Hi, we need a six-axis arc welding arm to sell to companies that build welding cells. They bolt it into their own machines and want it to arrive with the aluminium MIG kit already on. It also has to find and pick up the short 50 mm square tubes (2 mm wall) that it welds, so that nobody stands there loading. Count on 400 a year. I'd like to build it for under 28,000 euros, without the control cabinet and the welder, and without a big tooling bill.

It carries 20 kg at the end, tool included, and reaches 1811 mm to the wrist centre. The wrist must take 40 N·m of tipping and 20 N·m in roll. The three big joints should do 150°/s and the wrist joints 300°/s. It swings at least 300° on its base and rolls the torch at least 240° either way. Repeatability is 0.1 mm. Keep the whole thing under 300 kg, because the cell builders lift it with a small hoist. Their risers have four M16 holes on a 300 mm square. Our cabinet has a six-axis amplifier on 200 V. Welding is 200 A at half duty with 1.2 mm wire from standard 300 mm reels, and the cell has argon and 6 bar air.

It lives in spatter and dust, so IP54. Hoses flapping round the torch end get torn off in fixtures, and I don't want that. Welding current must never find its way through the arm. When the power goes it has to stay where it is, and it should know its position when it comes back. If the control fails, something solid must end the travel of the three big joints. People will lean on whatever sticks out, say 150 N.

The designer's answer:

**Torque at full stretch**

I start with the reach. The shoulder axis stands 150 mm ahead of the base axis, the lower arm is 790 long, and the forearm runs 835 along an axis 250 above the elbow. Stretched out, that is 150 + 790 + √(250² + 835²) = 1811.6 mm. The 250 leaves room for a 206 mm forearm barrel above a 184 mm elbow reducer.

The worst static load is on the shoulder, J2, with everything level. I estimate 1,250 N·m with 20 kg hung on top of an 8 kg tool. The brief counts the tool in the 20 kg, so 8 × 9.81 × 1.76 = 138 N·m comes off, which leaves about 1,110. An 11 N·m servo through 1:137 at 0.8 efficiency gives 1,200, and the reducer is rated 1,225. A spring balancer would allow a smaller drive, but it adds weight and gets in the way when the arm swings back. By this estimate the drive manages without one.

That margin decides the material. I estimate the aluminium lower arm at 30 kg. The same shape in iron would weigh about 80, and 50 × 9.81 × 0.4 adds nearly 200 N·m, which is past the drive's rating. It would also take the whole machine over 300 kg. So the castings beyond the shoulder are A356. The base and turret don't load J2, so they are grey iron, which is cheap and heavy where weight does least harm. The lower arm is a closed section with 12 mm walls. Counting only its two side walls, J2's 3,000 N·m peak puts less than 40 MPa on the waist.

J1 uses the same motor. Its ratio is 36.75 × 81/24 = 124, which would give 1,090 N·m, so the reducer's 980 sets the limit. J3 has 5.7 × 133 × 0.8 = 606 N·m against its reducer's 600, of which the payload takes 20 × 9.81 × 0.97 = 190. All three reducers are bought cycloidal units with their own main bearings.

**Keeping the middle open**

Torn hoses are the complaint, so the torch lines should run inside. That needs a hole through the forearm's roll joint, J4, and through the flange, J6. I make them 55 and 50 mm.

A motor on the J4 axis would block the hole. I hang it upright under the barrel, where it drives a spur pair and a hypoid pinion on a ring wheel round the hollow spindle. The ratio is 2.1 × 40 = 84, which gives 87 N·m.

For J5 and J6 I could put motors in the wrist, but each is 141 mm long and would stand beside the bore just where the wrist should be slim. They lie in the forearm's right half instead. Two shafts run forward to concentric hypoid wheels on the J5 axis. The outer wheel turns the head. The inner one drives through mitre gears and a spur pair to the flange. J5 gives 51 N·m and J6 gives 30. A fork would hold the head from both sides, but the conduit would then have to be threaded through it. I carry the head from the right only and leave the left open. The price is an offset load on the J5 crossed-roller bearing.

J4 and J6 together twist the tool lines 200 + 270 = 470° over 975 mm of free conduit, or 482° a metre. Strain in twist grows with diameter, so one thick welding lead loses. 200 A at half duty heats like 141 A steady, and four 10 mm² leads carry 35 A each. How long the lines last at this twist is to be tested.

Soft aluminium wire buckles when it is pushed far, so the feeder sits on the elbow, about 1.3 m from the torch. The reel stands behind the turret. The main harness rises through a 57 mm pipe in J1 and loops round the shoulder and elbow in braid.

**The tool and the current in it**

A camera finds the tube, and a pneumatic gripper holds it from inside, which leaves the outside free for the cell's fixture. The whole tool sits on a laminate disc. Eight M5 in plastic sleeves clamp it under a laminate ring and a steel ring. At 3 kN a screw the laminate carries about 11 MPa. The reel, wire guide and feeder are insulated too.

**Ending a runaway**

J1 has two S355 blades, 20 x 30 mm, one on the base and one under the turret. The drive's peak is 2,450 N·m / 0.144 m = 17 kN. At a 30 mm lever that bends the root to 255 MPa, which S355 holds. I estimate a runaway at 1,070 J. Hardening as they fold, the blades hold about 40 kN, so with the drive cut they take it in 27 mm, and are then replaced.

J3's pins push a steel block that slides under two M8 screws. Four rubbing faces at 13.75 kN and 0.18 friction hold 9.9 kN, so with the drive cut an estimated 154 J needs about 16 of its 24 mm. J2 meets its two stops with a polyurethane sleeve on a steel pin.

**Making 400 a year within the price**

There are nine castings. Dies for all of them would be the tooling bill the brief rules out, so they are sand cast from drafted patterns, with cores for the rooms and milled seats. Guards and brackets are laser-cut and bent sheet, which needs no tools of its own.

J1's fast gear pair needs little backlash. Case-hardened gears warp in the quench and would need ground flanks. I temper 42CrMo4 first and hob last, which costs less. Backlash of 0.08 mm on an 81 mm radius, divided by 36.75, is 0.05 mm at full reach. The spur gears at the wrist motors are case-hardened, with only their bores ground.

**Putting it together**

The J1 reducer, centre gear and turret go onto the base from above. The J2 reducer, its motor and the lower arm follow. The elbow is built on a bench. The forearm is then screwed to the J4 spindle from behind, before the back cover closes. The wrist and head come next. The harness is connected while the rear panel is still open. In service, the batteries are reached from that panel, and the J6 gears can be reset through the flange with the tool off.

**Checking against the brief**

- Reach: met, 1811 mm.
- Payload, 20 kg with tool: not shown. J2's estimated torque at rest is 1,110 of 1,200 N·m, too close for an estimate. It must be worked out from weighed parts before release, and the motor's heating over a full work cycle is to be tested. Anyone who hangs 20 kg beyond the tool goes 4% over the rating.
- Wrist moments: met by the drives, 87 and 51 N·m in J4 and J5 against 40, and 30 in J6 against 20. Bearing life is to be tested.
- Speeds: met, 175°/s at the slowest big joint and 360°/s at the slowest wrist joint. J6 reaches its 550°/s only while J5 is nearly still or turns the way that helps. With both at 300°/s its motor needs at most 3,320 rpm of 5,000.
- Swing and roll: met, 340° and ±270°, as long as J1's limit switches take no more than 20° at each end.
- Repeatability: to be tested. J1's gear pair alone can use 0.05 mm. J6's mitre gears are drawn with about 0.06 mm of play on a 15 mm radius. Through 74/18 that is 0.09 mm at the torch tip, 90 mm off the J6 axis, so their shims must be picked to close it.
- Mass: not shown. I estimate 272 kg, of which 22 is reel, feeder and tool; the first arm must be weighed.
- Riser: met, four 18 mm holes on 300 mm.
- 200 V cabinet, wire reel, argon and air: met by the parts chosen. The torch is rated 200 A; that it bears this at half duty is to be tested.
- Tube picking: the fingers fit the 50 x 2 tube; finding it is to be tested.
- IP54: to be tested. The base is open underneath and still needs a gasket to the riser. The oil and grease rooms have lip seals, O-rings, gaskets or sealant, but the wrist motors' cover has no gasket. The conduit's passage leaves their bay open anyway, and the other four motors have no closed cover, so all six and their plugs are themselves bought to IP54.
- Hoses: met along the forearm and through the wrist, where the conduit holds them. Missed at the tool, where up to 590 mm of braided line hangs free between flange and torch. Clips on the tool bracket and torch arm must hold these lines close. How the lines then bend round to the sockets under the torch has to be worked out.
- Insulation: to be tested on each arm. The camera cable's screen bypasses the laminate disc, so it must stay unconnected at the camera.
- Power loss: met by the ratings. Every joint's motor has a brake; J2's holds 18 × 137 = 2,470 N·m. Four cells keep the encoders counting.
- End stops: J1 is to be tested. If the drive still pushes at its 17 kN peak, the blades need 1,070 J / 23 kN = 47 mm instead of 27. J3 is missed unless the drive is cut: its 1,500 N·m peak is about 15 kN at the block, more than the friction, and the screws end up taking it. Limit switches on all three joints, wired to the stop circuit and not through the control, must cut the drives before the stops are reached. Where they sit and how far ahead they act are to be worked out; J1 has 20° of swing to spare at each end. J2's sleeve is only 9 mm thick. Stopping just the 20 kg at full stretch and 175°/s, 290 J, takes 32 kN even if it squashes flat. Whether pin and castings bear that and the arm's own mass must be worked out before release, then tested at full speed.
- Leaning, 150 N: met by these two parts. Bending puts about 97 MPa, of S355's 355, on the reel stand's foot when someone pushes at the top of the wire guide, and 11 MPa, of some 240, on the torch arm when they push at its holder. The joints are to be tested.
- Cost: not costed. Parts and patterns must be priced against the 28,000 euros before release. The sand castings, the bent sheet and the gears hobbed last serve it.

Two weak spots stay. The J5 and J6 motor leads share the J4 bore with the moving conduit, with no pipe between them, and will chafe. Worn through, they could put 200 V on the arm, so a smooth pipe must part the two; how both fit and twist in the 55 mm bore has to be worked out. I also count on a feeder with the gripper's valve and the camera's socket built in. If none can be bought, both need a bracket on the elbow.

The model that follows doesn't have the pipe, the limit switches, the clips or the riser gasket yet. Please don't release it before the pipe and the switches are in, as someone could be hurt without them. The clips and the gasket must be in before you deliver the first arm.

design.py (build123d, millimetres) builds the pieces and their assembly, and ends with product, the parts list, where each made piece names the folder of its shop programs. Its other words: bodies: what moves as one, the first standing still; joins: how the copies of a body hold; joints: a tree, each at 0 in the pose drawn; couples: gears, screws, belts and cables; cables: drawn only; order: each copy with the way it comes from, and how far; show: about six seconds of the product at work; stands: false if it is held, hung or bolted down; mounted: what a wall, door or bench holds; yearly: how many are made in a year; spec: the ratings, loads, sizes and flows of such a product; drives: what moves each axis; tools: tool points with their payload; harnesses: wires and cables with their ends, holds and runs, cut to length. Part 1 of 5:

FILE: design.py
"""Six-axis hollow-wrist arm, 20 kg and 1811 mm, dressed for aluminium MIG welding and picking by sight."""
import math
from collections import namedtuple
from functools import cache

from build123d import *


# The arm reaches toward -x. Each link is drawn about its own joint, lower arm upright and forearm level.
# Places across an axis are (y, z) for X, (x, z) for Y and (x, y) for Z; a third number rounds that corner.
Bolting = namedtuple("Bolting", "side seat face spots m length")  # heads on `side` at level `seat`; the thread starts at `face`
Panel = namedtuple("Panel", "outline holes windows flanges", defaults=((), (), ()))  # flanges: (from, to, angle, panel)
Sheet = namedtuple("Sheet", "plane thickness radius panel")
Motor = namedtuple("Motor", "square corner flange stack brake cap pilot circle m shaft reach key seal")
Reducer = namedtuple("Reducer", "outside body carrier back seat flange face stem motor_face")
Gear = namedtuple("Gear", "module teeth backlash", defaults=(0.08,))  # the pair's backlash, times the module; half comes off each gear


def polar(radius, angle, at=(0, 0)):
    return at[0] + radius * math.cos(math.radians(angle)), at[1] + radius * math.sin(math.radians(angle))


def ring(d, count, start=0, at=(0, 0)):
    return [polar(d / 2, start + 360 * k / count, at) for k in range(count)]


def grid(us, vs):
    return [(u, v) for u in us for v in vs]


def box(u0, u1, v0, v1):
    return [(u0, v0), (u1, v0), (u1, v1), (u0, v1)]


def square(size, at=(0, 0)):
    return box(at[0] - size / 2, at[0] + size / 2, at[1] - size / 2, at[1] + size / 2)


def octagon(across, flat, at=(0, 0)):
    a, f = across / 2, flat / 2
    return [(at[0] + u, at[1] + v) for u, v in ((a, -f), (a, f), (f, a), (-f, a), (-a, f), (-a, -f), (-f, -a), (f, -a))]


def mirrored(upper):
    return [*upper, *((u, -v, *r) for u, v, *r in reversed(upper))]


cluster_angles = (90, 210, 330)


def clusters(outer, inner):
    """Three groups of five screws, between a cycloidal reducer's cranks."""
    return [polar(r, middle + a) for middle in cluster_angles for r, a in ((outer, -19), (outer, 0), (outer, 19), (inner, -11), (inner, 11))]


# ---------------------------------------------------------------- Axes and pose
shoulder_at = (-150, 525)
arm_length = 790
elbow_rise = 250
forearm_length = 835
flange_reach = 100
j2_pose, j3_pose, j5_pose = 11, -26, -35

# ---------------------------------------------------------------- Standard sizes and fits
pitch = {3: 0.5, 4: 0.7, 5: 0.8, 6: 1, 8: 1.25, 10: 1.5, 12: 1.75, 16: 2, 20: 2.5}
clearance = {3: 3.4, 4: 4.5, 5: 5.5, 6: 6.6, 8: 9, 10: 11, 12: 13.5, 16: 18}
cap_head = {3: (5.5, 2.5), 4: (7, 3), 5: (8.5, 4), 6: (10, 5), 8: (13, 6), 10: (16, 8), 12: (18, 10)}  # ISO 4762: head, socket
counterbore = {3: 6.5, 4: 8, 5: 10, 6: 11, 8: 15, 10: 18, 12: 20}
key_rise = {3: 1.4, 5: 2.3, 6: 2.8}  # DIN 6885: depth of the hub's keyway, by width
plug_pitch = {8: 1, 10: 1, 12: 1.5, 20: 1.5}  # DIN 906 plugs, sight glass
bonded_seal = {3: (6, 1), 4: (7, 1), 5: (9, 1), 8: (14, 1), 10: (18, 1.5), 12: (18, 1.5)}  # washer under a screw that stands in oil: outside, thickness
gasket = 0.4  # steel with a film of NBR on each face, so that a joint can't settle; the film isn't drawn
shim = 0.5  # the middle size; each is picked to set its gears' mesh
clamp_gap = 0.12  # a clamped bearing stands so far proud of its seat, which is more than ring and seat scatter together
shim_range = 0.2  # and so far if a shim lies behind it
nip = 0.04  # and so far if it is matched in width, and clamped through a picked shim
slip = 0.04  # comes off a spigot or shaft
wide_slip = 0.14  # off a large spigot
tight = 0.01  # on a seat and off a bore that a bearing is pressed into; twice that off a dowel's hole
warm_tight = 0.03  # where steel must stay tight in warm aluminium
lead = 0.5  # lead-in chamfer
stock = 3  # left in a cored hole that is bored
draft = math.tan(math.radians(1.2))  # the least lean of a cast wall, away from the mould's parting
tick_depth = 0.6  # of the marks that meet at a joint's zero

# ---------------------------------------------------------------- Motors and gearing
# Every shaft stands in oil or grease, behind a lip seal that bears the 0.3 bar of a warm, closed room. No room has a breather, as each turns upside down.
big_motor = Motor(130, 38, 14, 160, 55, 52, 110, 145, 8, 22, 50, 6, (30, 47, 7))
elbow_motor = big_motor._replace(stack=95)
roll_motor = Motor(80, 24, 10, 85, 36, 28, 70, 90, 5, 14, 30, 5, (18, 30, 7))
wrist_motor = Motor(60, 12, 9, 80, 35, 26, 50, 70, 4, 9, 25, 3, (12, 22, 6))
j1_pinion, j1_wheel, j1_cycloid = Gear(2, 24, 0.04), Gear(2, 81, 0.04), 36.75  # hobbed after their heat treatment, so that they mesh closely
j2_cycloid, j3_cycloid = 137, 133
j4_pinion, j4_wheel, j4_hypoid = Gear(1.5, 20), Gear(1.5, 42), 40
wrist_pinion, wrist_wheel, j5_hypoid, j6_hypoid = Gear(1, 20), Gear(1, 26), 60, 10
j6_pinion, j6_wheel, mitre = Gear(1, 18), Gear(1, 74), Gear(1.5, 20)


def centres(a, b):
    return a.module * (a.teeth + b.teeth) / 2


# ---------------------------------------------------------------- Base
base_height, base_wall, base_deck = 240, 10, 216
base_radii, base_flats = (184, 155), (336, 326)
footprint, foot_height, anchor_square = 343, 24, 300
panel_x, panel_thickness = 168, 4
panel_out = panel_x + panel_thickness
panel_window = box(-85, 85, 38, 198)
panel_seal, panel_seal_corner, panel_seal_thickness, panel_seal_depth = box(-93, 93, 30, 206), 18, 2, 1.5  # closed-cell foam, squeezed by a quarter
shield_x, shield_spots = 152, [(-124, 57), (124, 57)]  # bosses for a connector shield
connector_at, battery_at = (0, 168), (-46, 78)
air_at, gas_at, camera_port_at, weld_at, earth_at = (14, 104), (42, 104), (70, 104), (20, 58), (74, 48)
panel_screws = Bolting("+X", panel_out, panel_x, grid((-97, 97), (36, 200)), 8, 16)
connector_screws = Bolting("+X", panel_out + 5, panel_out, grid((-65, 65), (152, 184)), 4, 10)
battery_screws = Bolting("+X", panel_out + 4, panel_out, square(76, battery_at), 4, 8)
option_screws = Bolting("+X", panel_out, panel_out, [(28, 83), (56, 83)], 5, 8)  # they close the threads of an optional port's bracket
lid_screws = Bolting("+X", panel_out + 10, panel_out + 8, [(battery_at[0] + u, battery_at[1]) for u in (-37, 37)], 4, 8)

# ---------------------------------------------------------------- J1 and turret
j1_seat, j1_case_d, j1_carrier_d, j1_spigot_d = 236, 250, 198, 214
table_under, table_top, table_radius, hub_top = 308, 340, 146, 376
motor_seat_under = 348
pipe_d, pipe_bore, pipe_flange_d, pipe_seat, pipe_top = 65, 57, 96, 230, 367
grommet_d, grommet_seat, bundle_d = pipe_d + 2, pipe_top + 1, 29  # it turns with turret and harness, and roofs the pipe
j1_gear_z, j1_gear_width, j1_bearing_z = 326, 16, 345
j1_bearing = (75, 95, 10)
tube_seal = (65, 80, 8)
j1_motor_at = (0, -centres(j1_pinion, j1_wheel))
shoulder_front, shoulder_radius = -15, 113
lug_top = 352
eye_spots = [(186, 54), (104, -112)]
lug_holes, j2_outlet_x, j2_outlet_at = [(196, 12), (168, 64)], shoulder_at[0] + shoulder_radius, (40, 480)
guard_x = 126
grease_y, grease_at = 144, (-62, 326)  # inlet on the right, outlet on the left
j2_reducer = Reducer(222, 182, 160, 54, 82, 104, 125, 20, -5)
pipe_screws = Bolting("+Z", j1_seat, pipe_seat, ring(82, 4, 45), 5, 14)
mastering_at, mastering_d = polar(136, 60), 8  # a pin through table and base sets J1's zero
# Overrun stops of J1, one at the base's rear and one under the turret's front. The mild steel blades bend at some 40 kN, take the 1070 J
# of a runaway in 27 mm, and are then replaced
j1_stop_radii, j1_stop_half, j1_stop_foot, j1_stop_height, j1_stop_sunk, j1_stop_wedge = (129, 159), 50, 20, 66, 16, 4
j1_stop_root = 4
j1_stop_screws = Bolting("+Z", j1_stop_foot, 0, mirrored([(sum(j1_stop_radii) / 2, 30)]), 12, 40)
j1_stop_frames = [Pos(0, 0, base_height - j1_stop_sunk), Pos(0, 0, table_under + j1_stop_sunk) * Rot(0, 180, 0)]
shoulder_pad_top, shoulder_pads = 640, [(-186, 38), (-114, 38)]  # the first has J2's grease inlet
j1_carrier_screws = Bolting("+Z", 284, j1_seat, [polar(67.5, middle + a) for middle in (60, 180, 300) for a in (-19, 0, 19)], 12, 65)
j1_gear_screws = Bolting("+Z", j1_gear_z + 10, j1_gear_z, ring(94, 6), 5, 16)
# The size 100C reducer has 16 evenly spaced M10. All take a screw but the one under the pinion: ten in the open,
# two under the J1 motor, in its grease, and three in niches of the column
j1_case_holes = Bolting("+Z", table_top, table_under, ring(233, 16), 10, 50)
j1_case_screws = j1_case_holes._replace(spots=j1_case_holes.spots[:11] + j1_case_holes.spots[14:])
j1_sealed_screws = j1_case_holes._replace(spots=j1_case_holes.spots[11:14:2])
niche_top = table_top + 64
j1_motor_screws = Bolting("+Z", hub_top + big_motor.flange, hub_top, ring(big_motor.circle, 4, 45, j1_motor_at), 8, 30)
j2_motor_screws = Bolting("-Y", j2_reducer.motor_face - big_motor.flange, j2_reducer.motor_face, ring(big_motor.circle, 4, 45, shoulder_at), 8, 30)
j2_case_screws = Bolting("+Y", j2_reducer.flange, j2_reducer.seat, ring(203, 16, 0, shoulder_at), 10, 40)
guard_screws = Bolting("+X", guard_x + 2, guard_x, [(16.5, 370), (28.5, 370)], 6, 12)
guard_foot_screw = Bolting("+Z", hub_top - 2, hub_top - 4, [(20, 48)], 5, 10)
stand_y, stand_thickness, stand_radius = 24, 8, 16
stand_bend = stand_thickness + stand_radius
stand_screws = Bolting("+Z", lug_top + stand_thickness, lug_top, grid((153, 191), (-33, -13)), 8, 20)

# ---------------------------------------------------------------- Lower arm
arm_inner, arm_parting, arm_outer, arm_wall = 108, 145, 205, 12
arm_rows = [(0, 128, 110, 170), (70, 121, 109, 196), (135, 108, 108, 205), (265, 85, 114, 205), (430, 82, 124, 205), (620, 78, 122, 205), (690, 84, 112, 205), (740, 95, 109, 190), (790, 100, 110, 165)]  # height, half width, inner and outer face
arm_hubs = [(0, 131, 188, 147), (arm_length, 103, 180, 147)]  # height, radius, rim, floor of the dish
core_holes, core_hole_d = [(0, 280), (0, 445), (0, 610)], 32
dimple_d, dimple_depth = 24, 8  # round each hub's middle grease outlet; the fixture's bolt sits in it
buffer_at, buffer_d, buffer_seat, buffer_end = (20, 200), 54, arm_inner - 1, 66
spare_stop_at = (-36, buffer_at[1])
stop_pin_d, stop_pin_floor, stop_pin_head = 36, 122, 3
# Overrun stop of J3: a block that slides in a groove under two screws tightened to 22 N m. It slips at about 10 kN,
# so with the drive cut it takes an estimated 154 J in about 16 of its 24 mm
j3_block, j3_block_face, j3_block_floor, j3_block_stroke = (-48, 48, arm_length - 121, arm_length - 97), 89, 119, 24
j3_block_web, j3_block_washer = j3_block_floor - 6, (8.4, 16, 1.6)
j3_reducer = Reducer(184, 150, 130, 62, 86, 104, 122, 18, 30)
j2_carrier_screws = Bolting("+Y", arm_hubs[0][3], j2_reducer.face, clusters(68, 50), 10, 40)
j3_carrier_screws = Bolting("+Y", arm_hubs[1][3], j3_reducer.face, clusters(55, 40), 8, 40)
grease_radii, grease_boss = (50, 40), 8
grease_spots = [[(0, z), polar(out, 30, (0, z))] for (z, *_), out in zip(arm_hubs, grease_radii)]  # outlets of J2 and J3
buffer_screw = Bolting("-Y", buffer_end + 14, stop_pin_floor, [buffer_at], 12, 60)
j3_block_screws = Bolting("-Y", j3_block_web - j3_block_washer[2], j3_block_floor, grid((-8.5, 8.5), [sum(j3_block[2:]) / 2]), 8, 25)
arm_earth_screw = Bolting("+Y", arm_outer + 1, arm_outer, [(-36, 240)], 6, 12)
duct_heights, arm_clamp_heights = (290, 540), (190, 630)
duct_screws = Bolting("+Y", arm_outer + 2, arm_outer, grid((-46, 46), duct_heights), 8, 12)
arm_clamp_screws = Bolting("+Y", arm_outer + 3, arm_outer, grid((-42, 42), arm_clamp_heights), 6, 12)

# ---------------------------------------------------------------- Elbow and J4
roll_at = (0, elbow_rise)
barrel_front, barrel_crease, barrel_back, barrel_end = -225, -182, -97, -85
barrel_nose, barrel_size = (176, 66), (206, 76)  # across flats, width of a flat
j4_bearing, j4_bearing_x = (80, 165, 22), -209
j4_seal = (110, 130, 8)
j4_ring_x = j4_bearing_x + j4_bearing[2]
spindle_front, spindle_bore, spindle_pilot = -227, 55, 70
case_under, plate_under = 93, 85
gear_case = [(-208, 48), (-208, -112), (-192, -128), (-97, -128), (-87, -118), (-87, 48)]
web_y, elbow_parting = 50, j3_reducer.motor_face - stock
j4_shaft_at = (-153, -42)
j4_motor_at = polar(centres(j4_pinion, j4_wheel), -72, j4_shaft_at)
j4_pair, j4_pair_z, j4_wheel_bore = (20, 42, 36), 126, 15
j4_pair_top, j4_retainer_d = j4_pair_z + j4_pair[2] + shim, 64
j3_pin_spots, j3_pin_d, j3_pin_floor, j3_buffer_d, j3_buffer_end = [polar(120, a) for a in (118.5, 151.5)], 20, 60, 28, 102
j3_inlet_at = (50, 0)
ear_top, ear_front, ear_back = 120, -100, 100
glass_at, glass_y, drain_at, j4_filler_at = (-166, 272), -108, (-124, 104), (-140, 0)
barrel_top = elbow_rise + barrel_size[0] / 2
barrel_pads, barrel_pad_top = (-163, -117), 358
plate_outline = [*gear_case[:5], (gear_case[4][0], -20), (-106, 10), (-106, gear_case[0][1])]
back_pilot = 176
box_front, box_side, box_floor = -206, -135, -72
j3_motor_screws = Bolting("-Y", j3_reducer.motor_face - big_motor.flange, j3_reducer.motor_face, ring(big_motor.circle, 4, 45), 8, 30)
j3_case_screws = Bolting("+Y", j3_reducer.flange, j3_reducer.seat, ring(168, 12, 15), 8, 35)
j4_bearing_screws = Bolting("+X", j4_ring_x - 6, j4_bearing_x, ring(148, 10, 18), 5, 30)
j4_ring_holes = Bolting("+X", j4_ring_x + 12, spindle_front, ring(97, 10, 18), 5, 65)
j4_wheel_screws = j4_ring_holes._replace(face=j4_bearing_x, spots=j4_ring_holes.spots[1::5], length=45)  # these hold J4 together without the forearm
spindle_screws = j4_ring_holes._replace(spots=[at for at in j4_ring_holes.spots if at not in j4_wheel_screws.spots])
spindle_dowel_at, j4_tick_y = (48.5, 0), 10
j4_retainer_screws = Bolting("-Z", j4_pair_z - 4, j4_pair_z + shim_range, ring(53, 4, 45, j4_shaft_at), 5, 16)
back_cover_screws = Bolting("+X", barrel_end - 6, barrel_back, ring(190, 8, 22.5, roll_at), 5, 16)
plate_screws = Bolting("-Z", plate_under, case_under, [(-197, -106), (-197, -40), (-186, 30), (-122, 20), (-96, -32), (-94.5, -100)], 6, 20)
j4_motor_screws = Bolting("-Z", plate_under - roll_motor.flange, plate_under, ring(roll_motor.circle, 4, 45, j4_motor_at), 5, 16)
box_screws = Bolting("-Z", plate_under - 2, plate_under, [(-195, -55), (-195, -91)], 5, 8)
box_stay_screws = Bolting("-X", ear_front - 2, ear_front, [(64, -28), (64, 0)], 5, 10)
shelf_screws = Bolting("+Z", ear_top + 6, ear_top, grid((-30, 20), (2, 46)), 8, 20)

# ---------------------------------------------------------------- Forearm and wrist, from the wrist centre
wrist_joint, motor_wall, forearm_end = 202, 228, forearm_length + spindle_front
forearm_wall, forearm_inner, forearm_outer, forearm_half = 6, 34, 118, 75
forearm_rows = [  # upper half of the section, from the open side round to the motor side
    (wrist_joint, [(-50, 32), (-8, 75), (100, forearm_half), (forearm_outer, 57)]),
    (455, [(-54, 29), (-9, 75), (100, forearm_half), (forearm_outer, 57)]),
    (545, [(-57, 27), (-16, 69), (44, 69), (78, 35)]),
    (forearm_end, [(-58, 26), (-20, 66), (26, 66), (64, 27)])]
wrist_end = wrist_joint - gasket
wrist_parting = forearm_rows[0][1][2][0] - 3
wrist_flange_outline = mirrored([(forearm_inner + 1, forearm_half - 1.4, 3), *((*at, 7) for at in forearm_rows[0][1][2:])])
cover_seat, cover_end = 95, 450
# The J6 pinion slides in over the teeth of the J5 wheel, so its pair stands higher than J5's by more than a tooth
hypoid_tooth, hypoid_lift, j5_hypoid_top = 2.2, 6.7, 88.8  # height of a pinion's tooth, and of its axis over its wheel
j6_hypoid_top = j5_hypoid_top + hypoid_tooth + 0.3
shaft_z, motor_z = 22, 32  # J5 above, J6 below
motor_drop = math.sqrt(centres(wrist_pinion, wrist_wheel) ** 2 - (motor_z - shaft_z) ** 2)
shaft_spots = [(j5_hypoid_top + hypoid_lift, shaft_z), (j6_hypoid_top + hypoid_lift, -shaft_z)]
motor_spots = [(y - motor_drop, math.copysign(motor_z, z)) for y, z in shaft_spots]
shaft_y = sum(y for y, z in shaft_spots) / 2
neck_bearing, neck_x, tail_bearing, tail_x, wrist_wheel_bore = (20, 28, 16), 82, (12, 32, 20), 173, 10
tail_end = tail_x + tail_bearing[2]
spur_room = box(62, 114.5, -52, 52)
wrist_radius, wrist_inner, wrist_flange = 77, 62, 182
cover_tilt, cover_y = 9, 99.5
cover_slope, cover_crown = math.tan(math.radians(cover_tilt)), 18.5
cover_frame = Pos(0, cover_y, 0) * Rot(0, 0, cover_tilt)
j5_bearing, j5_bearing_y, j5_lip_bore, j5_seal = (90, 106, 8), 71, 101, (120, 135, 5)
j5_gear_y, j5_gear_bore, gear_room_d = j5_bearing_y + j5_bearing[2], 50, 130
cross_bearing, cross_bearing_y, j6_hypoid_y, cross_end = (12, 28, 16), 65.5, j6_hypoid_top - 4.8, 96
cross_collar = cross_bearing_y + cross_bearing[2]
head_inner, head_face, head_radius, head_pilot = 22, 61, 63, 76
nose_back, nose_face, nose_radius, j5_tick_x = -42, -76, 61, -30
trough_radius = 110
j6_shaft_at = (centres(j6_pinion, j6_wheel), 0)
j6_bearing, j6_bearing_x, j6_seal, j6_back_seal, j6_back_seal_x = (70, 86, 8), -74, (80, 92, 6), (56, 68, 6), -50
# J6 has two like wheels, set in mesh and from the tool's side: with the clamp screws slack, a cone point that passes through the first wheel
# wedges the second round until both touch the pinion. The screws then clamp both to the flange, by a nut ring. So it is reset after wear
j6_gear_width, j6_split, j6_circle, j6_ring_width = 7, 0.05, 63, 3  # as set, each wheel stands so many degrees off the middle
j6_ring_x, j6_set_angle, j6_set_offset, j6_set_holes = j6_bearing_x + 2 * j6_gear_width, 270, 0.8, (3.1, 2.5)
j6_set_screw = Bolting("-X", -82.4, -86, [polar(j6_circle / 2, j6_set_angle)], 3, 16)
j6_needles, j6_needle_xs, j6_thrust = (12, 19, 12), (-37.5, -58.5), (12, 26, 4)
mitre_nose, mitre_back, mitre_bore, mitre_flat = 8.5, cross_bearing_y - j6_shaft_at[0], 10, 4  # from the cones' apex
gear_seat = mitre_bore + 2 * tight  # the gears of J6 are pressed on, so their flats have no play
# The cup stands on the head metal to metal. Its shim is picked in steps of 0.02, from the measured depths, to give the outer ring its nip
cup_d, cup_step, cup_nose_d, cup_end, cup_bore, flange_bore = 120, -89, 98, -94, 81, 50
forearm_plug_at, filler_at = (214, 72), (-64, 13)
cover_top, cover_plug_spots = 24, mirrored([(-44, 26)])  # filler and drain of the hypoids' oil, in the cover's frame
wrist_motor_screws = Bolting("-X", motor_wall - 8, motor_wall, [p for at in motor_spots for p in ring(wrist_motor.circle, 4, 45, at)], 4, 16)
motor_cover_screws = Bolting("+Y", cover_seat + 4, cover_seat, grid((280, 355, 430), (-69, 69)), 4, 12)
top_plate_screws = Bolting("+Z", forearm_half + 1.5, forearm_half, grid((268, 372), (36, 84)), 4, 8)
wrist_screws = Bolting("-X", wrist_flange, wrist_joint, [*mirrored([(44, 66), (84, 66)]), (42, 0)], 8, 35)
gear_cover_screws = Bolting("+Y", 5, -gasket, ring(142, 8), 5, 12)  # in the cover's frame
retainer_screws = Bolting("+Y", j5_gear_y + 3, j5_gear_y, ring(117, 8, 22.5), 4, 10)
j5_gear_screws = Bolting("+Y", j5_gear_y + 5, j5_gear_y, ring(70, 12, 15), 5, 14)
cross_screws = Bolting("+Y", cross_collar + 2.5, cross_collar, ring(37, 4, 45), 3, 8)
tail_screws = Bolting("+X", tail_end + 4, tail_end - shim_range, [(shaft_y, 0), *((y, 2 * z) for y, z in shaft_spots)], 5, 16)
head_screws = Bolting("-Y", 43, head_face, [polar(52, a) for a in (0, 42, -42, 84, -84, 122, -122)], 5, 25)
cup_screws = Bolting("-X", cup_step, nose_face, [polar(53, a) for a in range(30, 331, 30)], 4, 20)
j6_gear_screws = Bolting("-X", j6_set_screw.face, j6_ring_x, [polar(j6_circle / 2, gap + a) for gap in (0, 45, 135, 180, 225, 315) for a in (-8, 8)], 3, 30)  # between the tool's threads
collar_screws = Bolting("+X", nose_back + 4, nose_back, [polar(r, a) for r, a in ((37.5, 130), (37.5, 180), (37.5, 230), (52, 155), (52, 205))], 4, 10)
pad_screws = Bolting("+X", nose_back + 7, nose_back + 7, grid((-4.5, 5.5), (-50, 50)), 5, 8)
corner_screws = Bolting("-X", nose_face, nose_face, mirrored([(36, 56), (45.5, 56), (55, 56)]), 4, 8)
# The tool is clamped between two broad faces of laminate, under a steel ring; the sleeves round its screws carry no load.
# Tightened to 3 N m on conical washers, each screw pulls 3 kN, which puts 11 MPa on the laminate
tool_face, tool_sleeve, tool_ring = -flange_reach - 6, (5.2, 7, 22), (55, 80)  # the insulator's face; the sleeves' and the rings' sizes
bracket_thickness, cheek_thickness, tool_washer = 8, 4, (5.3, 11, 1.2)
fitting_seat = tool_face - bracket_thickness - cheek_thickness
fitting_face, fitting_end = fitting_seat - 2, fitting_seat - 48
clamp_ring_seat, clamp_ring_face = fitting_face - 3, fitting_face - 7
tool_screws = Bolting("-X", clamp_ring_face - tool_washer[2], -flange_reach, ring(66, 8, 22.5), 5, 35)
sleeve_hole = tool_sleeve[1] + 0.2
tool_dowel, tool_dowel_at, bracket_dowel_spots = (5, 10), (0, 33), ring(66, 2)
pipe_ring, j1_carrier_ring, hub_rings, head_ring = 68, 106, (152, 123), 114  # O-rings of 2 mm cord, by bore

# ---------------------------------------------------------------- Frames of the links as posed
SHOULDER = Pos(shoulder_at[0], 0, shoulder_at[1])
ARM = SHOULDER * Rot(0, j2_pose, 0)
ARM_TOP = ARM * Pos(0, 0, arm_length)
ELBOW = ARM_TOP * Rot(0, j3_pose, 0)
ROLL = ELBOW * Pos(0, 0, elbow_rise)
FORE = ROLL * Pos(-forearm_length, 0, 0)
HEAD = FORE * Rot(0, j5_pose, 0)
FLOOR = Location()

TOOL = HEAD * Pos(-flange_reach, 0, 0) * Rot(0, -(j2_pose + j3_pose + j5_pose), 0)  # at the flange, axes as the floor's
GRIP = TOOL * Pos(33, 0, -196) * Rot(0, -8, 0)
TORCH = TOOL * Pos(-233, 18, -198) * Rot(0, -32, 0)

# ---------------------------------------------------------------- Welding outfit and tool
spool_at, spool_d, spool_width, spool_bore = (222, 599), 300, 103, 51  # ISO 544 S300
guide_z, guide_at = 767, (358, -30)
feeder_box, feeder_top = (-58, 152, -110, 60), 342
shelf_top = ear_top + 6
cheek_inner, tool_plate, torch_arm_thickness = 51, 10, 25  # the arm's thickness keeps the wire on its seam
cheek_outer, bracket_bend, cheek_bend = cheek_inner + bracket_thickness, cheek_inner - bracket_thickness, cheek_thickness - cheek_inner
cheek_outline = [(-45, -49), (-36, -205), (0, -229), (53, -203), (57, -153)]
grip_block, grip_body, jaw_top, finger_top, finger_end, jaw_stroke = 20, -80, -92, -104, -184, 6
jaw_out = 4  # where the fingers meet the tube; the rest of the stroke keeps them pressing
work_size, work_wall, work_top, work_length = 50, 2, -168, 125
torch_d, torch_side = 30, cheek_outer - 18
torch_arm_face, torch_arm_outline = torch_side + torch_arm_thickness, [(-18, -14), (185, -14, 9), (208, -72), (234, -72), (288, -14), (288, 14), (-18, 14)]
insulator_bore, insulator_half, holder_half, torch_back = 25, 29, 18, 48
arm_dowel_spots, holder_dowel_spots, torch_dowel_at = [(260, 0), (233.5, -29)], [(-12, -8), (12, 8)], (19, 12)
spool_hub_screws = Bolting("+Y", stand_y + stand_thickness, stand_y, ring(26, 3, 90, spool_at), 6, 16)
feeder_screws = Bolting("+Z", shelf_top + 10, shelf_top, grid((48, 80), (-84, 46)), 6, 16)
feeder_box_screws = Bolting("+Z", feeder_top, feeder_top - 1.5, grid((45, 125), (-55, 20)), 5, 12)
block_screws = [Bolting(side, s * (cheek_inner + t), s * cheek_inner, [(-18, 10), (8, 10)], 6, 20) for side, s, t in (("+Y", 1, bracket_thickness), ("-Y", -1, cheek_thickness))]
gripper_screws = Bolting("+Z", grip_block, 0, grid((-22, 22), (-16, 16)), 5, 30)
finger_screws = Bolting("+X", 19, 13, [(-7, finger_top - 8), (7, finger_top - 8)], 4, 12)
torch_arm_screws = Bolting("+Y", torch_arm_face, torch_side, [(246, 0), (274, 0), (221, -58)], 6, 40)
holder_screws = Bolting("+Y", torch_arm_face, torch_side, [(-9, 0), (9, 0)], 5, 35)
pinch_screw = Bolting("-Y", -22, 1, [(0, 25)], 6, 35)
camera_arm_screws = Bolting("+Y", cheek_outer + tool_plate, cheek_outer, [(72, -106), (59, -131)], 6, 25)
camera_screws = Bolting("+Y", cheek_outer + tool_plate, cheek_outer, [(135, -200), (170, -200)], 5, 20)

# ---------------------------------------------------------------- What holds the harness
wrist_dowel_spots = mirrored([(64, 68)])
post_frame = Pos(-15, 52, hub_top - 4) * Rot(0, 0, 90)
edge_plate_frame = Pos(141, 56, lug_top) * Rot(0, 0, 70)
foot_holes = [(-8, -12), (8, -12)]
post_screws, edge_plate_screws = (Bolting("+Z", frame.position.Z + 2.5, frame.position.Z, [tuple((frame * Pos(*at)).position)[:2] for at in foot_holes], 5, 12) for frame in (post_frame, edge_plate_frame))
conduit_at = (-46, 0, 6)  # where the torch's conduit starts, from the J4 axis
conduit_post_frame = Plane((barrel_end, 24, elbow_rise + 58), x_dir=(0, 0, 1), z_dir=(1, 0, 0)).location
conduit_post_screws = Bolting("+X", barrel_end + 2.5, barrel_end, [tuple((conduit_post_frame * Pos(*at)).position)[1:] for at in foot_holes], 5, 10)
strip_pitch, strip_thickness = 20, 2.5
turret_strip_screws = Bolting("-Y", -172 - strip_thickness, -172, [(-10, 361), (-10 + strip_pitch, 361)], 5, 10)
ear_strip_screws = Bolting("-Y", 27 - strip_thickness, 27, [(4, -88), polar(strip_pitch, 10, (4, -88))], 5, 10)
back_strip_screws = Bolting("+X", barrel_end + strip_thickness, barrel_end, [(-52, 215), (-52, 215 - strip_pitch)], 5, 10)
forearm_strip_screws = Bolting("+Y", 42 + strip_thickness, 42, [(400, 0), (400 + strip_pitch, 0)], 5, 10)
tie_plate_screws = Bolting("+X", panel_out, panel_x, [(-57, 131), (-39, 131)], 5, 14)
earth_screw = Bolting("-X", panel_x - 1, panel_x, [earth_at], 6, 16)  # its free end takes the cabinet's earth lead
board_size, board_x, board_thickness = (56, 44), 112, 1.6
board_screws = Bolting("-X", board_x - board_thickness, board_x, grid((battery_at[0] - 23, battery_at[0] + 23), (battery_at[1] - 17, battery_at[1] + 17)), 3, 8)

# ================================================================ Features
CUT = Mode.SUBTRACT
AXES = {"X": ((0, 1, 0), (0, 0, 1), (1, 0, 0)), "Y": ((1, 0, 0), (0, 0, 1), (0, 1, 0)), "Z": ((1, 0, 0), (0, 1, 0), (0, 0, 1))}
CENTRE = ((0, 0),)
features = []  # the machined features, in the order drawn


def spot(axis, level, at=(0, 0)):
    u, v, w = map(Vector, AXES[axis[-1]])
    return u * at[0] + v * at[1] + w * level


def sign(side):
    return -1 if side[0] == "-" else 1


def on(side, level, at=(0, 0), spin=0):
    """The place whose z points to `side`, and whose x lies `spin` degrees round."""
    return Plane(spot(side, level, at), x_dir=spot(side, 0, polar(1, spin)), z_dir=spot(side, sign(side))).location


def shifted(bolts, along=0, by=(0, 0)):
    return bolts._replace(seat=bolts.seat + along, face=bolts.face + along, spots=[(u + by[0], v + by[1]) for u, v in bolts.spots])


def corners(points, r=0):
    """Each corner as one point, or as the start, middle and end of its arc."""
    out = []
    for a, p, b in zip([points[-1], *points], points, [*points[1:], points[0]]):
        radius, here = p[2] if len(p) > 2 else r, Vector(*p[:2])
        back, ahead = (Vector(*a[:2]) - here).normalized(), (Vector(*b[:2]) - here).normalized()
        half = math.acos(max(-1, min(1, back.dot(ahead)))) / 2
        arc = [here + back * (radius / math.tan(half)), here + (back + ahead).normalized() * (radius / math.sin(half) - radius), here + ahead * (radius / math.tan(half))] if radius else [here]
        out.append([(q.X, q.Y) for q in arc])
    return out


def sketch(points, r, place):
    bends, edges = [[place(q) for q in corner] for corner in corners(points, r)], []
    for here, there in zip(bends, [*bends[1:], bends[0]]):
        if len(here) == 3:
            edges.append(Edge.make_three_point_arc(*here))
        if (there[0] - here[-1]).length > 1e-6:
            edges.append(Edge.make_line(here[-1], there[0]))
    return Face(Wire(edges))


def section(axis, level, points, r=0):
    return sketch(points, r, lambda q: spot(axis, level, q))


def prism(axis, start, end, points, r=0, mode=Mode.ADD, edge=0, frame=FLOOR):
    """An outline extruded along an axis; `edge` rounds the rim at its end."""
    solid = extrude(section(axis, start, points, r), abs(end - start), dir=spot(axis, math.copysign(1, end - start)), mode=Mode.PRIVATE).solid()
    if edge:
        solid = solid.fillet(edge, [e for e in solid.edges() if abs(e.center().dot(spot(axis, 1)) - end) < 1e-4])
    add(frame * solid, mode=mode)


def lofted(axis, rows, r=0, mode=Mode.ADD):
    """Flat facets with rounded creases, through rows of (level, outline)."""
    loft([section(axis, level, points, r) for level, points in rows], ruled=True, mode=mode)


def inset(points, by):
    """The outline with every side moved inward."""
    way, out = math.copysign(by, sum(a[0] * b[1] - a[1] * b[0] for a, b in zip(points, [*points[1:], points[0]]))), []
    for a, p, b in zip([points[-1], *points], points, [*points[1:], points[0]]):
        first, second = (Vector(start[1] - end[1], end[0] - start[0]).normalized() for start, end in ((a, p), (p, b)))
        move = (first + second) * (way / (1 + first.dot(second)))
        out.append((p[0] + move.X, p[1] + move.Y, *p[2:]))
    return out


def drafted(axis, start, end, points, r=0, mode=Mode.ADD, edge=0, parting=None):
    """A prism with the foundry's draft: it narrows from its start, or both ways from `parting`."""
    widest = start if parting is None else parting
    rows = [section(axis, level, inset(points, draft * abs(level - widest)), r) for level in sorted({start, widest, end})]
    solid = loft(rows, ruled=True, mode=Mode.PRIVATE).solid()
    if edge:
        solid = solid.fillet(edge, [e for e in solid.edges() if abs(e.center().dot(spot(axis, 1)) - end) < 1e-4])
    add(solid, mode=mode)


def parted(upper):
    """A mirrored section whose two sides rise to a ridge at the parting."""
    (left, low), (right, high) = upper[0][:2], upper[-1][:2]
    return [(left - draft * low, 0, 0), *upper, (right + draft * high, 0, 0), *mirrored(upper)[len(upper):]]


def turned(axis, profile, spots=CENTRE, mode=Mode.ADD, frame=FLOOR):
    """A profile of (radius, level) revolved about an axis through each spot."""
    solid = revolve(sketch(profile, 0, lambda q: spot(axis, q[1], (q[0], 0))), Axis((0, 0, 0), spot(axis, 1)), mode=Mode.PRIVATE).solid()
    add([frame * Pos(spot(axis, 0, at)) * solid for at in spots], mode=mode)


def rod(axis, start, end, d, spots=CENTRE, mode=Mode.ADD, bore=0):
    turned(axis, box(bore / 2, d / 2, start, end), spots, mode)


def blend(casting, radius):
    """Rounds the inside corners that the last feature left."""
    solid, faces = casting.solid(), {}
    for face in solid.faces():
        for edge in face.edges():
            faces.setdefault(edge, []).append(face)

    def hollow(edge):
        first, second = (faces[edge][n].normal_at(edge @ 0.5) for n in (0, -1))
        return first.dot(second) < 0.95 and solid.is_inside(edge @ 0.5 + (first - second).normalized() * 0.2)
    fillet([edge for edge in casting.edges(Select.LAST) if hollow(edge)], radius)


def steps(outside, inside=None, ends=lead):
    """A turned profile from levels and diameters in turn (level, d, level, ... level), with its outer corners chamfered."""
    def flank(sizes):
        return [(d / 2, level) for a, d, b in zip(sizes[::2], sizes[1::2], sizes[2::2]) for level in (a, b)]
    points, out = flank(outside) + flank(inside or (outside[0], 0, outside[-1]))[::-1], []
    for a, p, b in zip([points[-1], *points], points, [*points[1:], points[0]]):
        back, ahead = Vector(*a) - Vector(*p), Vector(*b) - Vector(*p)
        if ends and p[0] and back.cross(ahead).Z < 0 and min(back.length, ahead.length) > 2.2 * ends:
            out += [(p[0] + ends * way.normalized().X, p[1] + ends * way.normalized().Y) for way in (back, ahead)]
        else:
            out.append(p)
    return out


def lathed(axis, profile):
    features.append(dict(kind="turn", side=axis, profile=profile))
    turned(axis, profile)


def bored(side, top, floor, d, spots=CENTRE, mouth=0, frame=FLOOR, fit=True):
    """A flat-bottomed bore; `mouth` is its lead-in."""
    features.append(dict(kind="bore", side=side, top=top, floor=floor, d=d, spots=spots, mouth=mouth, frame=frame, fit=fit))
    rim = [(d / 2, top - sign(side) * mouth), (d / 2 + mouth, top)] if mouth else [(d / 2, top)]
    turned(side, [(0, floor), (d / 2, floor), *rim, (0, top)], spots, CUT, frame)


def drilled(side, top, floor, d, spots, frame=FLOOR, sink=0):
    features.append(dict(kind="drill", side=side, top=top, floor=floor, d=d, spots=spots, frame=frame, sink=sink))
    rim = [(d / 2, top - sign(side) * (sink - d) / 2), (sink / 2, top)] if sink else [(d / 2, top)]
    turned(side, [(0, floor), (d / 2, floor), *rim, (0, top)], spots, CUT, frame)


def tapped(side, top, depth, m, spots, frame=FLOOR, drill=0, fine=0):
    """A thread at its major diameter, over a core hole that ends in the drill's point."""
    core, drill, s = round(m - (fine or pitch[m]) + 0.01, 1), drill or depth + 2 * pitch[m], sign(side)
    features.append(dict(kind="tap", side=side, top=top, floor=top - s * drill, depth=depth, m=m, fine=fine, d=core, spots=spots, frame=frame))
    turned(side, [(0, top), (m / 2, top), (m / 2, top - s * depth), (core / 2, top - s * depth), (core / 2, top - s * drill), (0, top - s * (drill + 0.3 * core))], spots, CUT, frame)


def port(side, top, depth, m, spots, drill=0):
    """An oil or grease way, with the fine thread of its plug."""
    tapped(side, top, depth, m, spots, drill=drill, fine=plug_pitch[m])


def ring_groove(side, level, bore, spots=CENTRE):
    """Squeezes an O-ring of 2 mm cord by a fifth."""
    features.append(dict(kind="ring", side=side, top=level, floor=level - sign(side) * 1.6, d=bore + 4.8, inner=bore - 0.8, spots=spots, frame=FLOOR))
    rod(side, level, level - sign(side) * 1.6, bore + 4.8, spots, CUT, bore - 0.8)


def pocket(side, top, floor, points, r, frame=FLOOR):
    features.append(dict(kind="pocket", side=side, top=top, floor=floor, points=points, r=r, frame=frame))
    prism(side[1], top, floor, points, r, CUT, frame=frame)


def rebate(side, top, floor, points, root):
    """An open step whose only wall is the outline's first side; `root` rounds the corner between wall and floor."""
    features.append(dict(kind="rebate", side=side, top=top, floor=floor, points=points, root=root, frame=FLOOR))
    prism(side[1], top, floor, points, 2 * root, CUT, root)


def dowel_seats(side, top, floor, d, spots):
    """A reamed hole takes the first dowel. A slot that points at it takes the second, so that their distance may scatter."""
    bored(side, top, floor, d, spots[:1])
    (u0, v0), (u1, v1) = spots
    angle, half = math.degrees(math.atan2(v1 - v0, u1 - u0)), d / 2 + tight
    pocket(side, top, floor, [polar(across, angle + 90, polar(along, angle, spots[1])) for along, across in box(-half - 1, half + 1, -half, half)], half - 0.2)


def chamfered(side, level, d, spots=CENTRE):
    """The lead-in of a bore that is cut from its other end."""
    features.append(dict(kind="mouth", side=side, top=level, floor=level, d=d, spots=spots, mouth=lead, frame=FLOOR))
    turned(side, [(0, level), (d / 2 + lead, level), (d / 2, level - sign(side) * lead), (0, level - sign(side) * lead)], spots, CUT)


def tick(side, level, start, end):
    """An engraved V."""
    features.append(dict(kind="tick", side=side, floor=level - sign(side) * tick_depth, start=start, end=end, frame=FLOOR))
    along, up = spot(side, 0, end) - spot(side, 0, start), spot(side, sign(side))
    vee = sketch([(0, 0), (2, 2), (-2, 2)], 0, lambda q: spot(side, level, start) + up.cross(along.normalized()) * q[0] + up * (q[1] - tick_depth))
    extrude(vee, along.length, dir=along.normalized(), mode=CUT)


def thread_depth(bolts):
    return bolts.length - abs(bolts.seat - bolts.face) + 2 * pitch[bolts.m]


def threads_for(bolts, frame=FLOOR, through=0):
    tapped(bolts.side, bolts.face, through + 2 * pitch[bolts.m] if through else thread_depth(bolts), bolts.m, bolts.spots, frame)


def holes_for(bolts, sunk_from=None, frame=FLOOR, countersunk=False):
    if sunk_from is not None:
        bored(bolts.side, sunk_from, bolts.seat, counterbore[bolts.m], bolts.spots, frame=frame, fit=False)
    drilled(bolts.side, bolts.seat, bolts.face, clearance[bolts.m], bolts.spots, frame, 2.24 * bolts.m * countersunk)


def half_tooth(module, teeth, backlash, radius):
    """Half the angle of an involute tooth at that radius, in degrees."""
    def involute(angle):
        return math.tan(angle) - angle
    base = module * teeth / 2 * math.cos(math.radians(20))
    return math.degrees((math.pi - backlash) / 2 / teeth + involute(math.radians(20)) - involute(math.acos(min(1, base / radius))))


def tip_d(gear):
    return gear.module * (gear.teeth + 2)


def hobbed(axis, start, end, gear):
    """Involute gaps, the first on the section's first axis."""
    features.append(dict(kind="hob", side=axis, start=start, end=end, gear=gear))
    m, middle = gear.module, gear.module * gear.teeth / 2
    flank = [polar(middle - 1.25 * m, math.degrees(0.25 * m / middle))]
    flank += [polar(r, 180 / gear.teeth - half_tooth(*gear, r)) for r in (middle + m * f for f in (-0.92, -0.45, 0, 0.5, 1.05))]
    upper, lower = [spot(axis, start, q) for q in flank], [spot(axis, start, (u, -v)) for u, v in flank]
    gap = Face(Wire([Edge.make_line(lower[0], upper[0]), Edge.make_line(*upper[:2]), Edge.make_spline(upper[1:]), Edge.make_three_point_arc(upper[-1], spot(axis, start, (middle + 1.2 * m, 0)), lower[-1]), Edge.make_spline(lower[:0:-1]), Edge.make_line(lower[1], lower[0])]))
    extrude([gap.rotate(Axis((0, 0, 0), spot(axis, 1)), 360 * k / gear.teeth) for k in range(gear.teeth)], end - start, dir=spot(axis, 1), mode=CUT)


def keyway(start, end, bore, width):
    features.append(dict(kind="keyway", side="Z", start=start, end=end, width=width, to=bore / 2 + key_rise[width]))
    prism("Z", start, end, box(0, bore / 2 + key_rise[width], -width / 2, width / 2), mode=CUT)


def key(start, end, shaft, width):
    prism("X", 0, shaft / 2 + key_rise[width] - 0.2, box(-width / 2 + 0.01, width / 2 - 0.01, start, end), width / 2 - 0.1)


def edge_frame(start, end):
    """A flange's frame in its parent's flat: at the middle of the edge, y outward."""
    return Pos((start[0] + end[0]) / 2, (start[1] + end[1]) / 2) * Rot(0, 0, math.degrees(math.atan2(start[1] - end[1], start[0] - end[0])))


def panel_face(panel):
    flat = section("Z", 0, panel.outline)
    openings = [Pos(u, v) * Face(Wire.make_circle(d / 2)) for u, v, d in panel.holes] + [section("Z", 0, window, 1) for window in panel.windows]
    return flat - openings if openings else flat


def folded(sheet):
    """A panel with its holes and windows, and each flange bent on at the sheet's radius."""
    plane, t, panel = Plane(sheet.plane), sheet.thickness, sheet.panel
    extrude((sheet.plane * panel_face(panel)).faces(), t, dir=plane.z_dir)
    for start, end, angle, flange in panel.flanges:
        frame, half, hinge = sheet.plane * edge_frame(start, end), math.dist(start, end) / 2, t + sheet.radius if angle > 0 else -sheet.radius
        revolve(frame * section("Y", 0, box(-half, half, 0, t)), Axis((0, 0, hinge), (math.copysign(1, angle), 0, 0)).located(frame), abs(angle))
        folded(sheet._replace(plane=frame * Pos(0, 0, hinge) * Rot(angle, 0, 0) * Pos(0, 0, -hinge), panel=flange))


def tab(width, length, r=4, **more):
    return Panel([(-width / 2, 0), (width / 2, 0), (width / 2, length, r), (-width / 2, length, r)], **more)


def screw_holes(bolts):
    return [(*at, clearance[bolts.m]) for at in bolts.spots]


def rounded(points, r):
    return [(*p, r) for p in points]


# ================================================================ Castings
# A skin is what the pattern forms, with draft from one flat parting
@cache
def base_skin():
    """Parted under its foot."""
    half = footprint / 2
    with BuildPart() as skin:
        turned("Z", [(0, 0), (base_radii[0], 0), (base_radii[1], base_height, 5), (0, base_height)])
        lofted("Z", [(0, square(base_flats[0])), (base_height, square(base_flats[1]))], mode=Mode.INTERSECT)
        for sx, sy in grid((-1, 1), (-1, 1)):
            lofted("Z", [(z, [(sx * u, sy * v) for u, v in ((90, 90), (edge - 14, 76), (edge, 92), (edge, edge - 12), (edge - 12, edge), (92, edge), (76, edge - 14))]) for z, edge in ((0, half), (foot_height, half - 1))], 4)
            blend(skin, 6)
        lofted("Z", [(0, box(60, panel_x, -114, 114)), (base_deck, box(60, panel_x, -109, 109))], 3)
        drafted("Z", foot_height - 2, 68, box(90, shield_x + 1, -134, 134), 4, edge=3)
        drafted("Z", base_deck - 2, base_height, box(120, j1_stop_radii[1] + 4, -j1_stop_half - 14, j1_stop_half + 14), 6)
    return skin.part


@cache
def base_room():
    with BuildPart() as room:
        turned("Z", [(0, 0), (150, 0), (150, 12, 3), (base_radii[0] - base_wall - 3, 26, 6), (base_radii[1] - base_wall + 3, base_deck, 12), (0, base_deck)])
        lofted("Z", [(0, square(base_flats[0] - 2 * base_wall)), (base_height, square(base_flats[1] - 2 * base_wall))], mode=Mode.INTERSECT)
        prism("X", 90, panel_x, panel_window, 10)
        for x, y in j1_stop_screws.spots:
            drafted("Z", base_deck + 1, 188, square(26, (x, y)), 8, CUT, edge=3)
        turned("Z", [(0, base_deck - 1), (pipe_bore / 2 - stock, base_deck - 1), (pipe_bore / 2 - stock - 1, base_height), (0, base_height)])
        rod("Z", 0, foot_height, 14, square(anchor_square))
    return room.part


def j1_stop_seat(side, face):
    """A slot whose walls take the blow, open to the outside."""
    floor, half = face - sign(side) * j1_stop_sunk, j1_stop_half + slip
    pocket(side, face, floor, box(sign(side) * (j1_stop_radii[0] - 0.5), sign(side) * 180, -half, half), 5.5)
    tapped(side, floor, thread_depth(j1_stop_screws), j1_stop_screws.m, [(sign(side) * x, y) for x, y in j1_stop_screws.spots])


def make_base():
    with BuildPart() as base:
        add(base_skin())
        add(base_room(), mode=CUT)
        bored("+Z", base_height, j1_seat, j1_carrier_d, mouth=lead)
        bored("+Z", j1_seat, pipe_seat, pipe_flange_d, mouth=lead)
        bored("+Z", pipe_seat, base_deck - 1, pipe_bore + 3, fit=False)
        ring_groove("+Z", j1_seat, j1_carrier_ring)
        ring_groove("+Z", pipe_seat, pipe_ring)
        threads_for(j1_carrier_screws, through=j1_seat - base_deck)
        threads_for(pipe_screws)
        j1_stop_seat("+Z", base_height)
        bored("+Z", base_height, base_height - 12, mastering_d, [mastering_at])
        drilled("-Z", 0, foot_height, clearance[16], square(anchor_square))
        threads_for(panel_screws)
        pocket("+X", panel_x, panel_x - panel_seal_depth, panel_seal, panel_seal_corner)
        tapped("+X", shield_x + 1, 13, 8, shield_spots)
    return base.part


@cache
def turret_skin():
    """Parted under its table; side cores form what the shoulder and the motor's seat overhang."""
    x, z = shoulder_at
    back = j2_reducer.seat
    with BuildPart() as turret:
        turned("Z", [(0, table_under), (table_radius, table_under), (table_radius - 1, table_top, 4), (104, table_top, 3), (98, hub_top - 4, 8), (0, hub_top - 4)])
        # Seat of the J1 motor, over the pinion's bulge
        turned("Z", [(0, table_under + 2), (46, table_under + 2, 4), (66, 350), (0, 350)], [j1_motor_at])
        blend(turret, 2.5)
        drafted("Z", motor_seat_under, hub_top, box(-67.5, 67.5, turret_strip_screws.face - 2, j1_motor_at[1] + 67.5), 14)
        blend(turret, 2.5)
        # Shoulder barrel on its leaning column, with the apron that shields the J2 motor's plug
        turned("Y", [(0, shoulder_front), (99, shoulder_front, 6), (shoulder_radius - 1, 44, 30), (shoulder_radius, back), (0, back)], [shoulder_at])
        lofted("Y", [(y, [(front, 478), (foot, table_under, 0), (-60, table_under, 0), (waist, 380), (rear, 500), (x, z)])
                     for y, front, foot, waist, rear in ((shoulder_front + 1, -235, -158, -44, -56), (back - 3, -251, -161, -42, -42))], 8)
        lofted("Z", [(table_under, box(-157, -90, -93, 0)), (table_top, box(-173, -91, -92, 0))], 4)
        lofted("Z", [(table_top, box(-173, -156, -92, 0)), (470, box(-230, -218, -19, 0))], 4)
        # Stops of J2, boss of J1's, lugs for the lifting eyes and the spool stand, seat of the guard
        drafted("Z", table_under, 358, box(-204, -122, 56, 103), 4, edge=3)
        drafted("Z", table_top - 2, 359, box(-168, -131, -44, 0), 6, edge=3)
        lofted("Z", [(330, box(6, 63, 62, 97)), (380, box(20, 62, 63.2, 95.8)), (420, box(25.5, 61, 64.2, 94.8)), (438, box(27, 50, 64.6, 94.4))], 4)
        drafted("Z", table_under, lug_top, box(133, 207, -45, 75), 10, edge=3)
        blend(turret, 6)
        drafted("Z", table_under, lug_top, [(72, -104), (100, -80), (132, -112), (104, -140)], 10, edge=3)
        blend(turret, 6)
        drafted("Z", table_top - 2, hub_top + 3, box(70, guard_x + 2, 9.5, 35.5), 3)
        blend(turret, 2.5)
        drafted("Z", table_under, table_top + 4, box(-78, -50, 120, grease_y + 0.5), 5, edge=3)
        drafted("Z", table_under, table_top - 2, box(-76, -48, -grease_y - 0.5, -110), 5, edge=2)
        turned("X", [(0, j2_outlet_x - 24), (13, j2_outlet_x - 24), (12, j2_outlet_x, 2), (0, j2_outlet_x)], [j2_outlet_at])
        for at in shoulder_pads:
            drafted("Z", 610, shoulder_pad_top, square(25, at), 5, edge=2)
    return turret.part

@cache
def turret_casting():
    back = j2_reducer.seat
    with BuildPart() as turret:
        add(turret_skin())
        # Gear room, grease room of J2, and the hollow in the column's right side
        turned("Z", [(0, table_under), (j1_spigot_d / 2 - stock, table_under), (j1_spigot_d / 2 - stock, table_under + 3), (89, table_under + 3), (88, 350, 4), (58, 350), (54, j1_bearing_z - 1), (pipe_d / 2 - 1, j1_bearing_z - 1), (pipe_d / 2 - 2, hub_top), (0, hub_top)], mode=CUT)
        blend(turret, 2.5)
        turned("Z", [(0, 315), (30, 315, 3), (31.5, hub_top), (0, hub_top)], [j1_motor_at], CUT)
        turned("Y", [(0, shoulder_front), (big_motor.pilot / 2 - stock - 1, shoulder_front), (big_motor.pilot / 2 - stock, j2_reducer.motor_face + 8), (58, j2_reducer.motor_face + 8), (64, 24), (82, 24, 6), (j2_reducer.body / 2 - stock - 1, 52), (j2_reducer.body / 2 - stock, back), (0, back)], [shoulder_at], CUT)
        blend(turret, 6)
        lofted("Y", [(30, [(-176, 402), (-166, 380), (-72, 380), (-70, 424), (-120, 402)]), (back, [(-194, 408), (-176, 374), (-60, 374), (-58, 446), (-120, 408)])], 6, CUT)
        blend(turret, 6)
        # Niches of three of the reducer's screws
        prism("Z", table_top, 384, [(-119, 33), (-100, 33), (-62, back + 6), (-121, back + 6)], 4, CUT)
        drafted("Z", table_top, niche_top, [(-130, shoulder_front - 6), (-106, shoulder_front - 6), (-106.5, 11), (-128, 11)], 5, CUT, edge=4)
    return turret.part


def make_turret():
    with BuildPart() as turret:
        add(turret_casting())
        bored("-Z", table_under, table_under + 11, j1_spigot_d, mouth=lead)
        bored("-Z", j1_bearing_z - 1, j1_bearing_z + j1_bearing[2], j1_bearing[1], mouth=lead)  # H7: the load stands still on the outer ring, so it slides in
        bored("-Z", j1_bearing_z + j1_bearing[2], j1_bearing_z + 12, 89, fit=False)
        bored("-Z", j1_bearing_z + 12, j1_bearing_z + 20, tube_seal[1], mouth=lead)
        bored("-Z", j1_bearing_z + 20, hub_top, grommet_d, fit=False)
        drilled("-Z", table_under, table_top, clearance[10], j1_case_screws.spots + j1_sealed_screws.spots)
        j1_stop_seat("-Z", table_under)
        bored("-Z", table_under, table_top + 1, mastering_d, [mastering_at])
        bored("+Z", hub_top, hub_top - 6, big_motor.pilot, [j1_motor_at], lead)
        threads_for(j1_motor_screws)
        bored("+Z", hub_top - 6, table_top, 19, j1_sealed_screws.spots, fit=False)
        bored("+Z", lug_top, table_top, counterbore[10], [at for at in j1_case_screws.spots if at[0] > 80], fit=False)
        threads_for(stand_screws)
        tapped("+Z", lug_top, 22, 10, eye_spots)
        tapped("+Z", lug_top, 12, 6, lug_holes)
        port("+X", j2_outlet_x, 12, 10, [j2_outlet_at], drill=48)
        port("+Z", shoulder_pad_top, 12, 10, shoulder_pads[:1], drill=45)
        tick("+Z", shoulder_at[1] + shoulder_radius, (shoulder_at[0], j2_reducer.seat - 14), (shoulder_at[0], j2_reducer.seat + 3))
        pocket("-Y", shoulder_front - 8, j2_reducer.motor_face, square(134, shoulder_at), 12)
        chamfered("-Y", j2_reducer.motor_face, big_motor.pilot, [shoulder_at])
        threads_for(j2_motor_screws)
        pocket("-Y", turret_strip_screws.face - 3, turret_strip_screws.face, box(-70, 70, motor_seat_under - 12, hub_top + 12), 9.5)
        bored("+Y", j2_reducer.seat, j2_reducer.back - 2, j2_reducer.body, [shoulder_at], lead)
        bored("+Y", j2_reducer.motor_face + 9, j2_reducer.motor_face - 1, big_motor.pilot, [shoulder_at])  # in one set-up with the reducer's seat
        threads_for(j2_case_screws)
        for side in ("+Y", "-Y"):
            port(side, sign(side) * (grease_y + 0.5), 14, 10, [grease_at], drill=88)
        pocket("+X", guard_x + 3, guard_x, box(-4, 48, lug_top + 6, hub_top + 16), 9.5)
        threads_for(guard_screws)
        for bolts in (guard_foot_screw, post_screws, edge_plate_screws, turret_strip_screws):
            threads_for(bolts)
    return turret.part


def arm_section(half, inner, outer, wall=0):
    side = [(half - 21 - wall / 2, inner + wall), (half - wall, arm_parting - 2.5 + wall / 2), (half - 3 - wall, outer - 17 - wall / 3), (half - 18 - wall / 2, outer - wall)]
    return side + [(-u, v) for u, v in reversed(side)]


@cache
def arm_skin():
    """Parted along the crease of its sides."""
    with BuildPart() as skin:
        lofted("Z", [(z, arm_section(*sizes)) for z, *sizes in arm_rows], 7)
        for z, radius, rim, floor in arm_hubs:
            turned("Y", [(0, arm_inner - 1), (radius - 3, arm_inner - 1, 3), (radius, arm_parting), (radius - 4, rim, 4), (0, rim)], [(0, z)])
        for z, radius, rim, floor in arm_hubs:
            turned("Y", [(0, floor), (radius - 30, floor, 10), (radius - 14, rim), (radius - 10, arm_outer + 2), (0, arm_outer + 2)], [(0, z)], CUT)
        for (*_, floor), ports in zip(arm_hubs, grease_spots):
            turned("Y", [(0, floor - 1), (12, floor - 1), (11, floor + grease_boss, 1.5), (0, floor + grease_boss)], ports)
        for (z, *_), unit in zip(arm_hubs, (j2_reducer, j3_reducer)):
            rim, pilot, floor = unit.outside / 2, unit.carrier / 2 - stock, unit.face - stock
            turned("Y", [(0, arm_inner - 2), (rim, arm_inner - 2), (rim - 0.5, floor - 7), (pilot, floor - 7), (pilot - 0.5, floor), (dimple_d / 2 + 1, floor), (dimple_d / 2, unit.face + dimple_depth, 2), (0, unit.face + dimple_depth)], [(0, z)], CUT)
        lofted("Y", [(y, rounded(box(spare_stop_at[0] + 10 - half, buffer_at[0] + half, buffer_at[1] - half, buffer_at[1] + half), half - 2)) for y, half in ((buffer_seat, buffer_d / 2 + 1), (130, buffer_d / 2 + 5))])
        blend(skin, 2.5)
    return skin.part
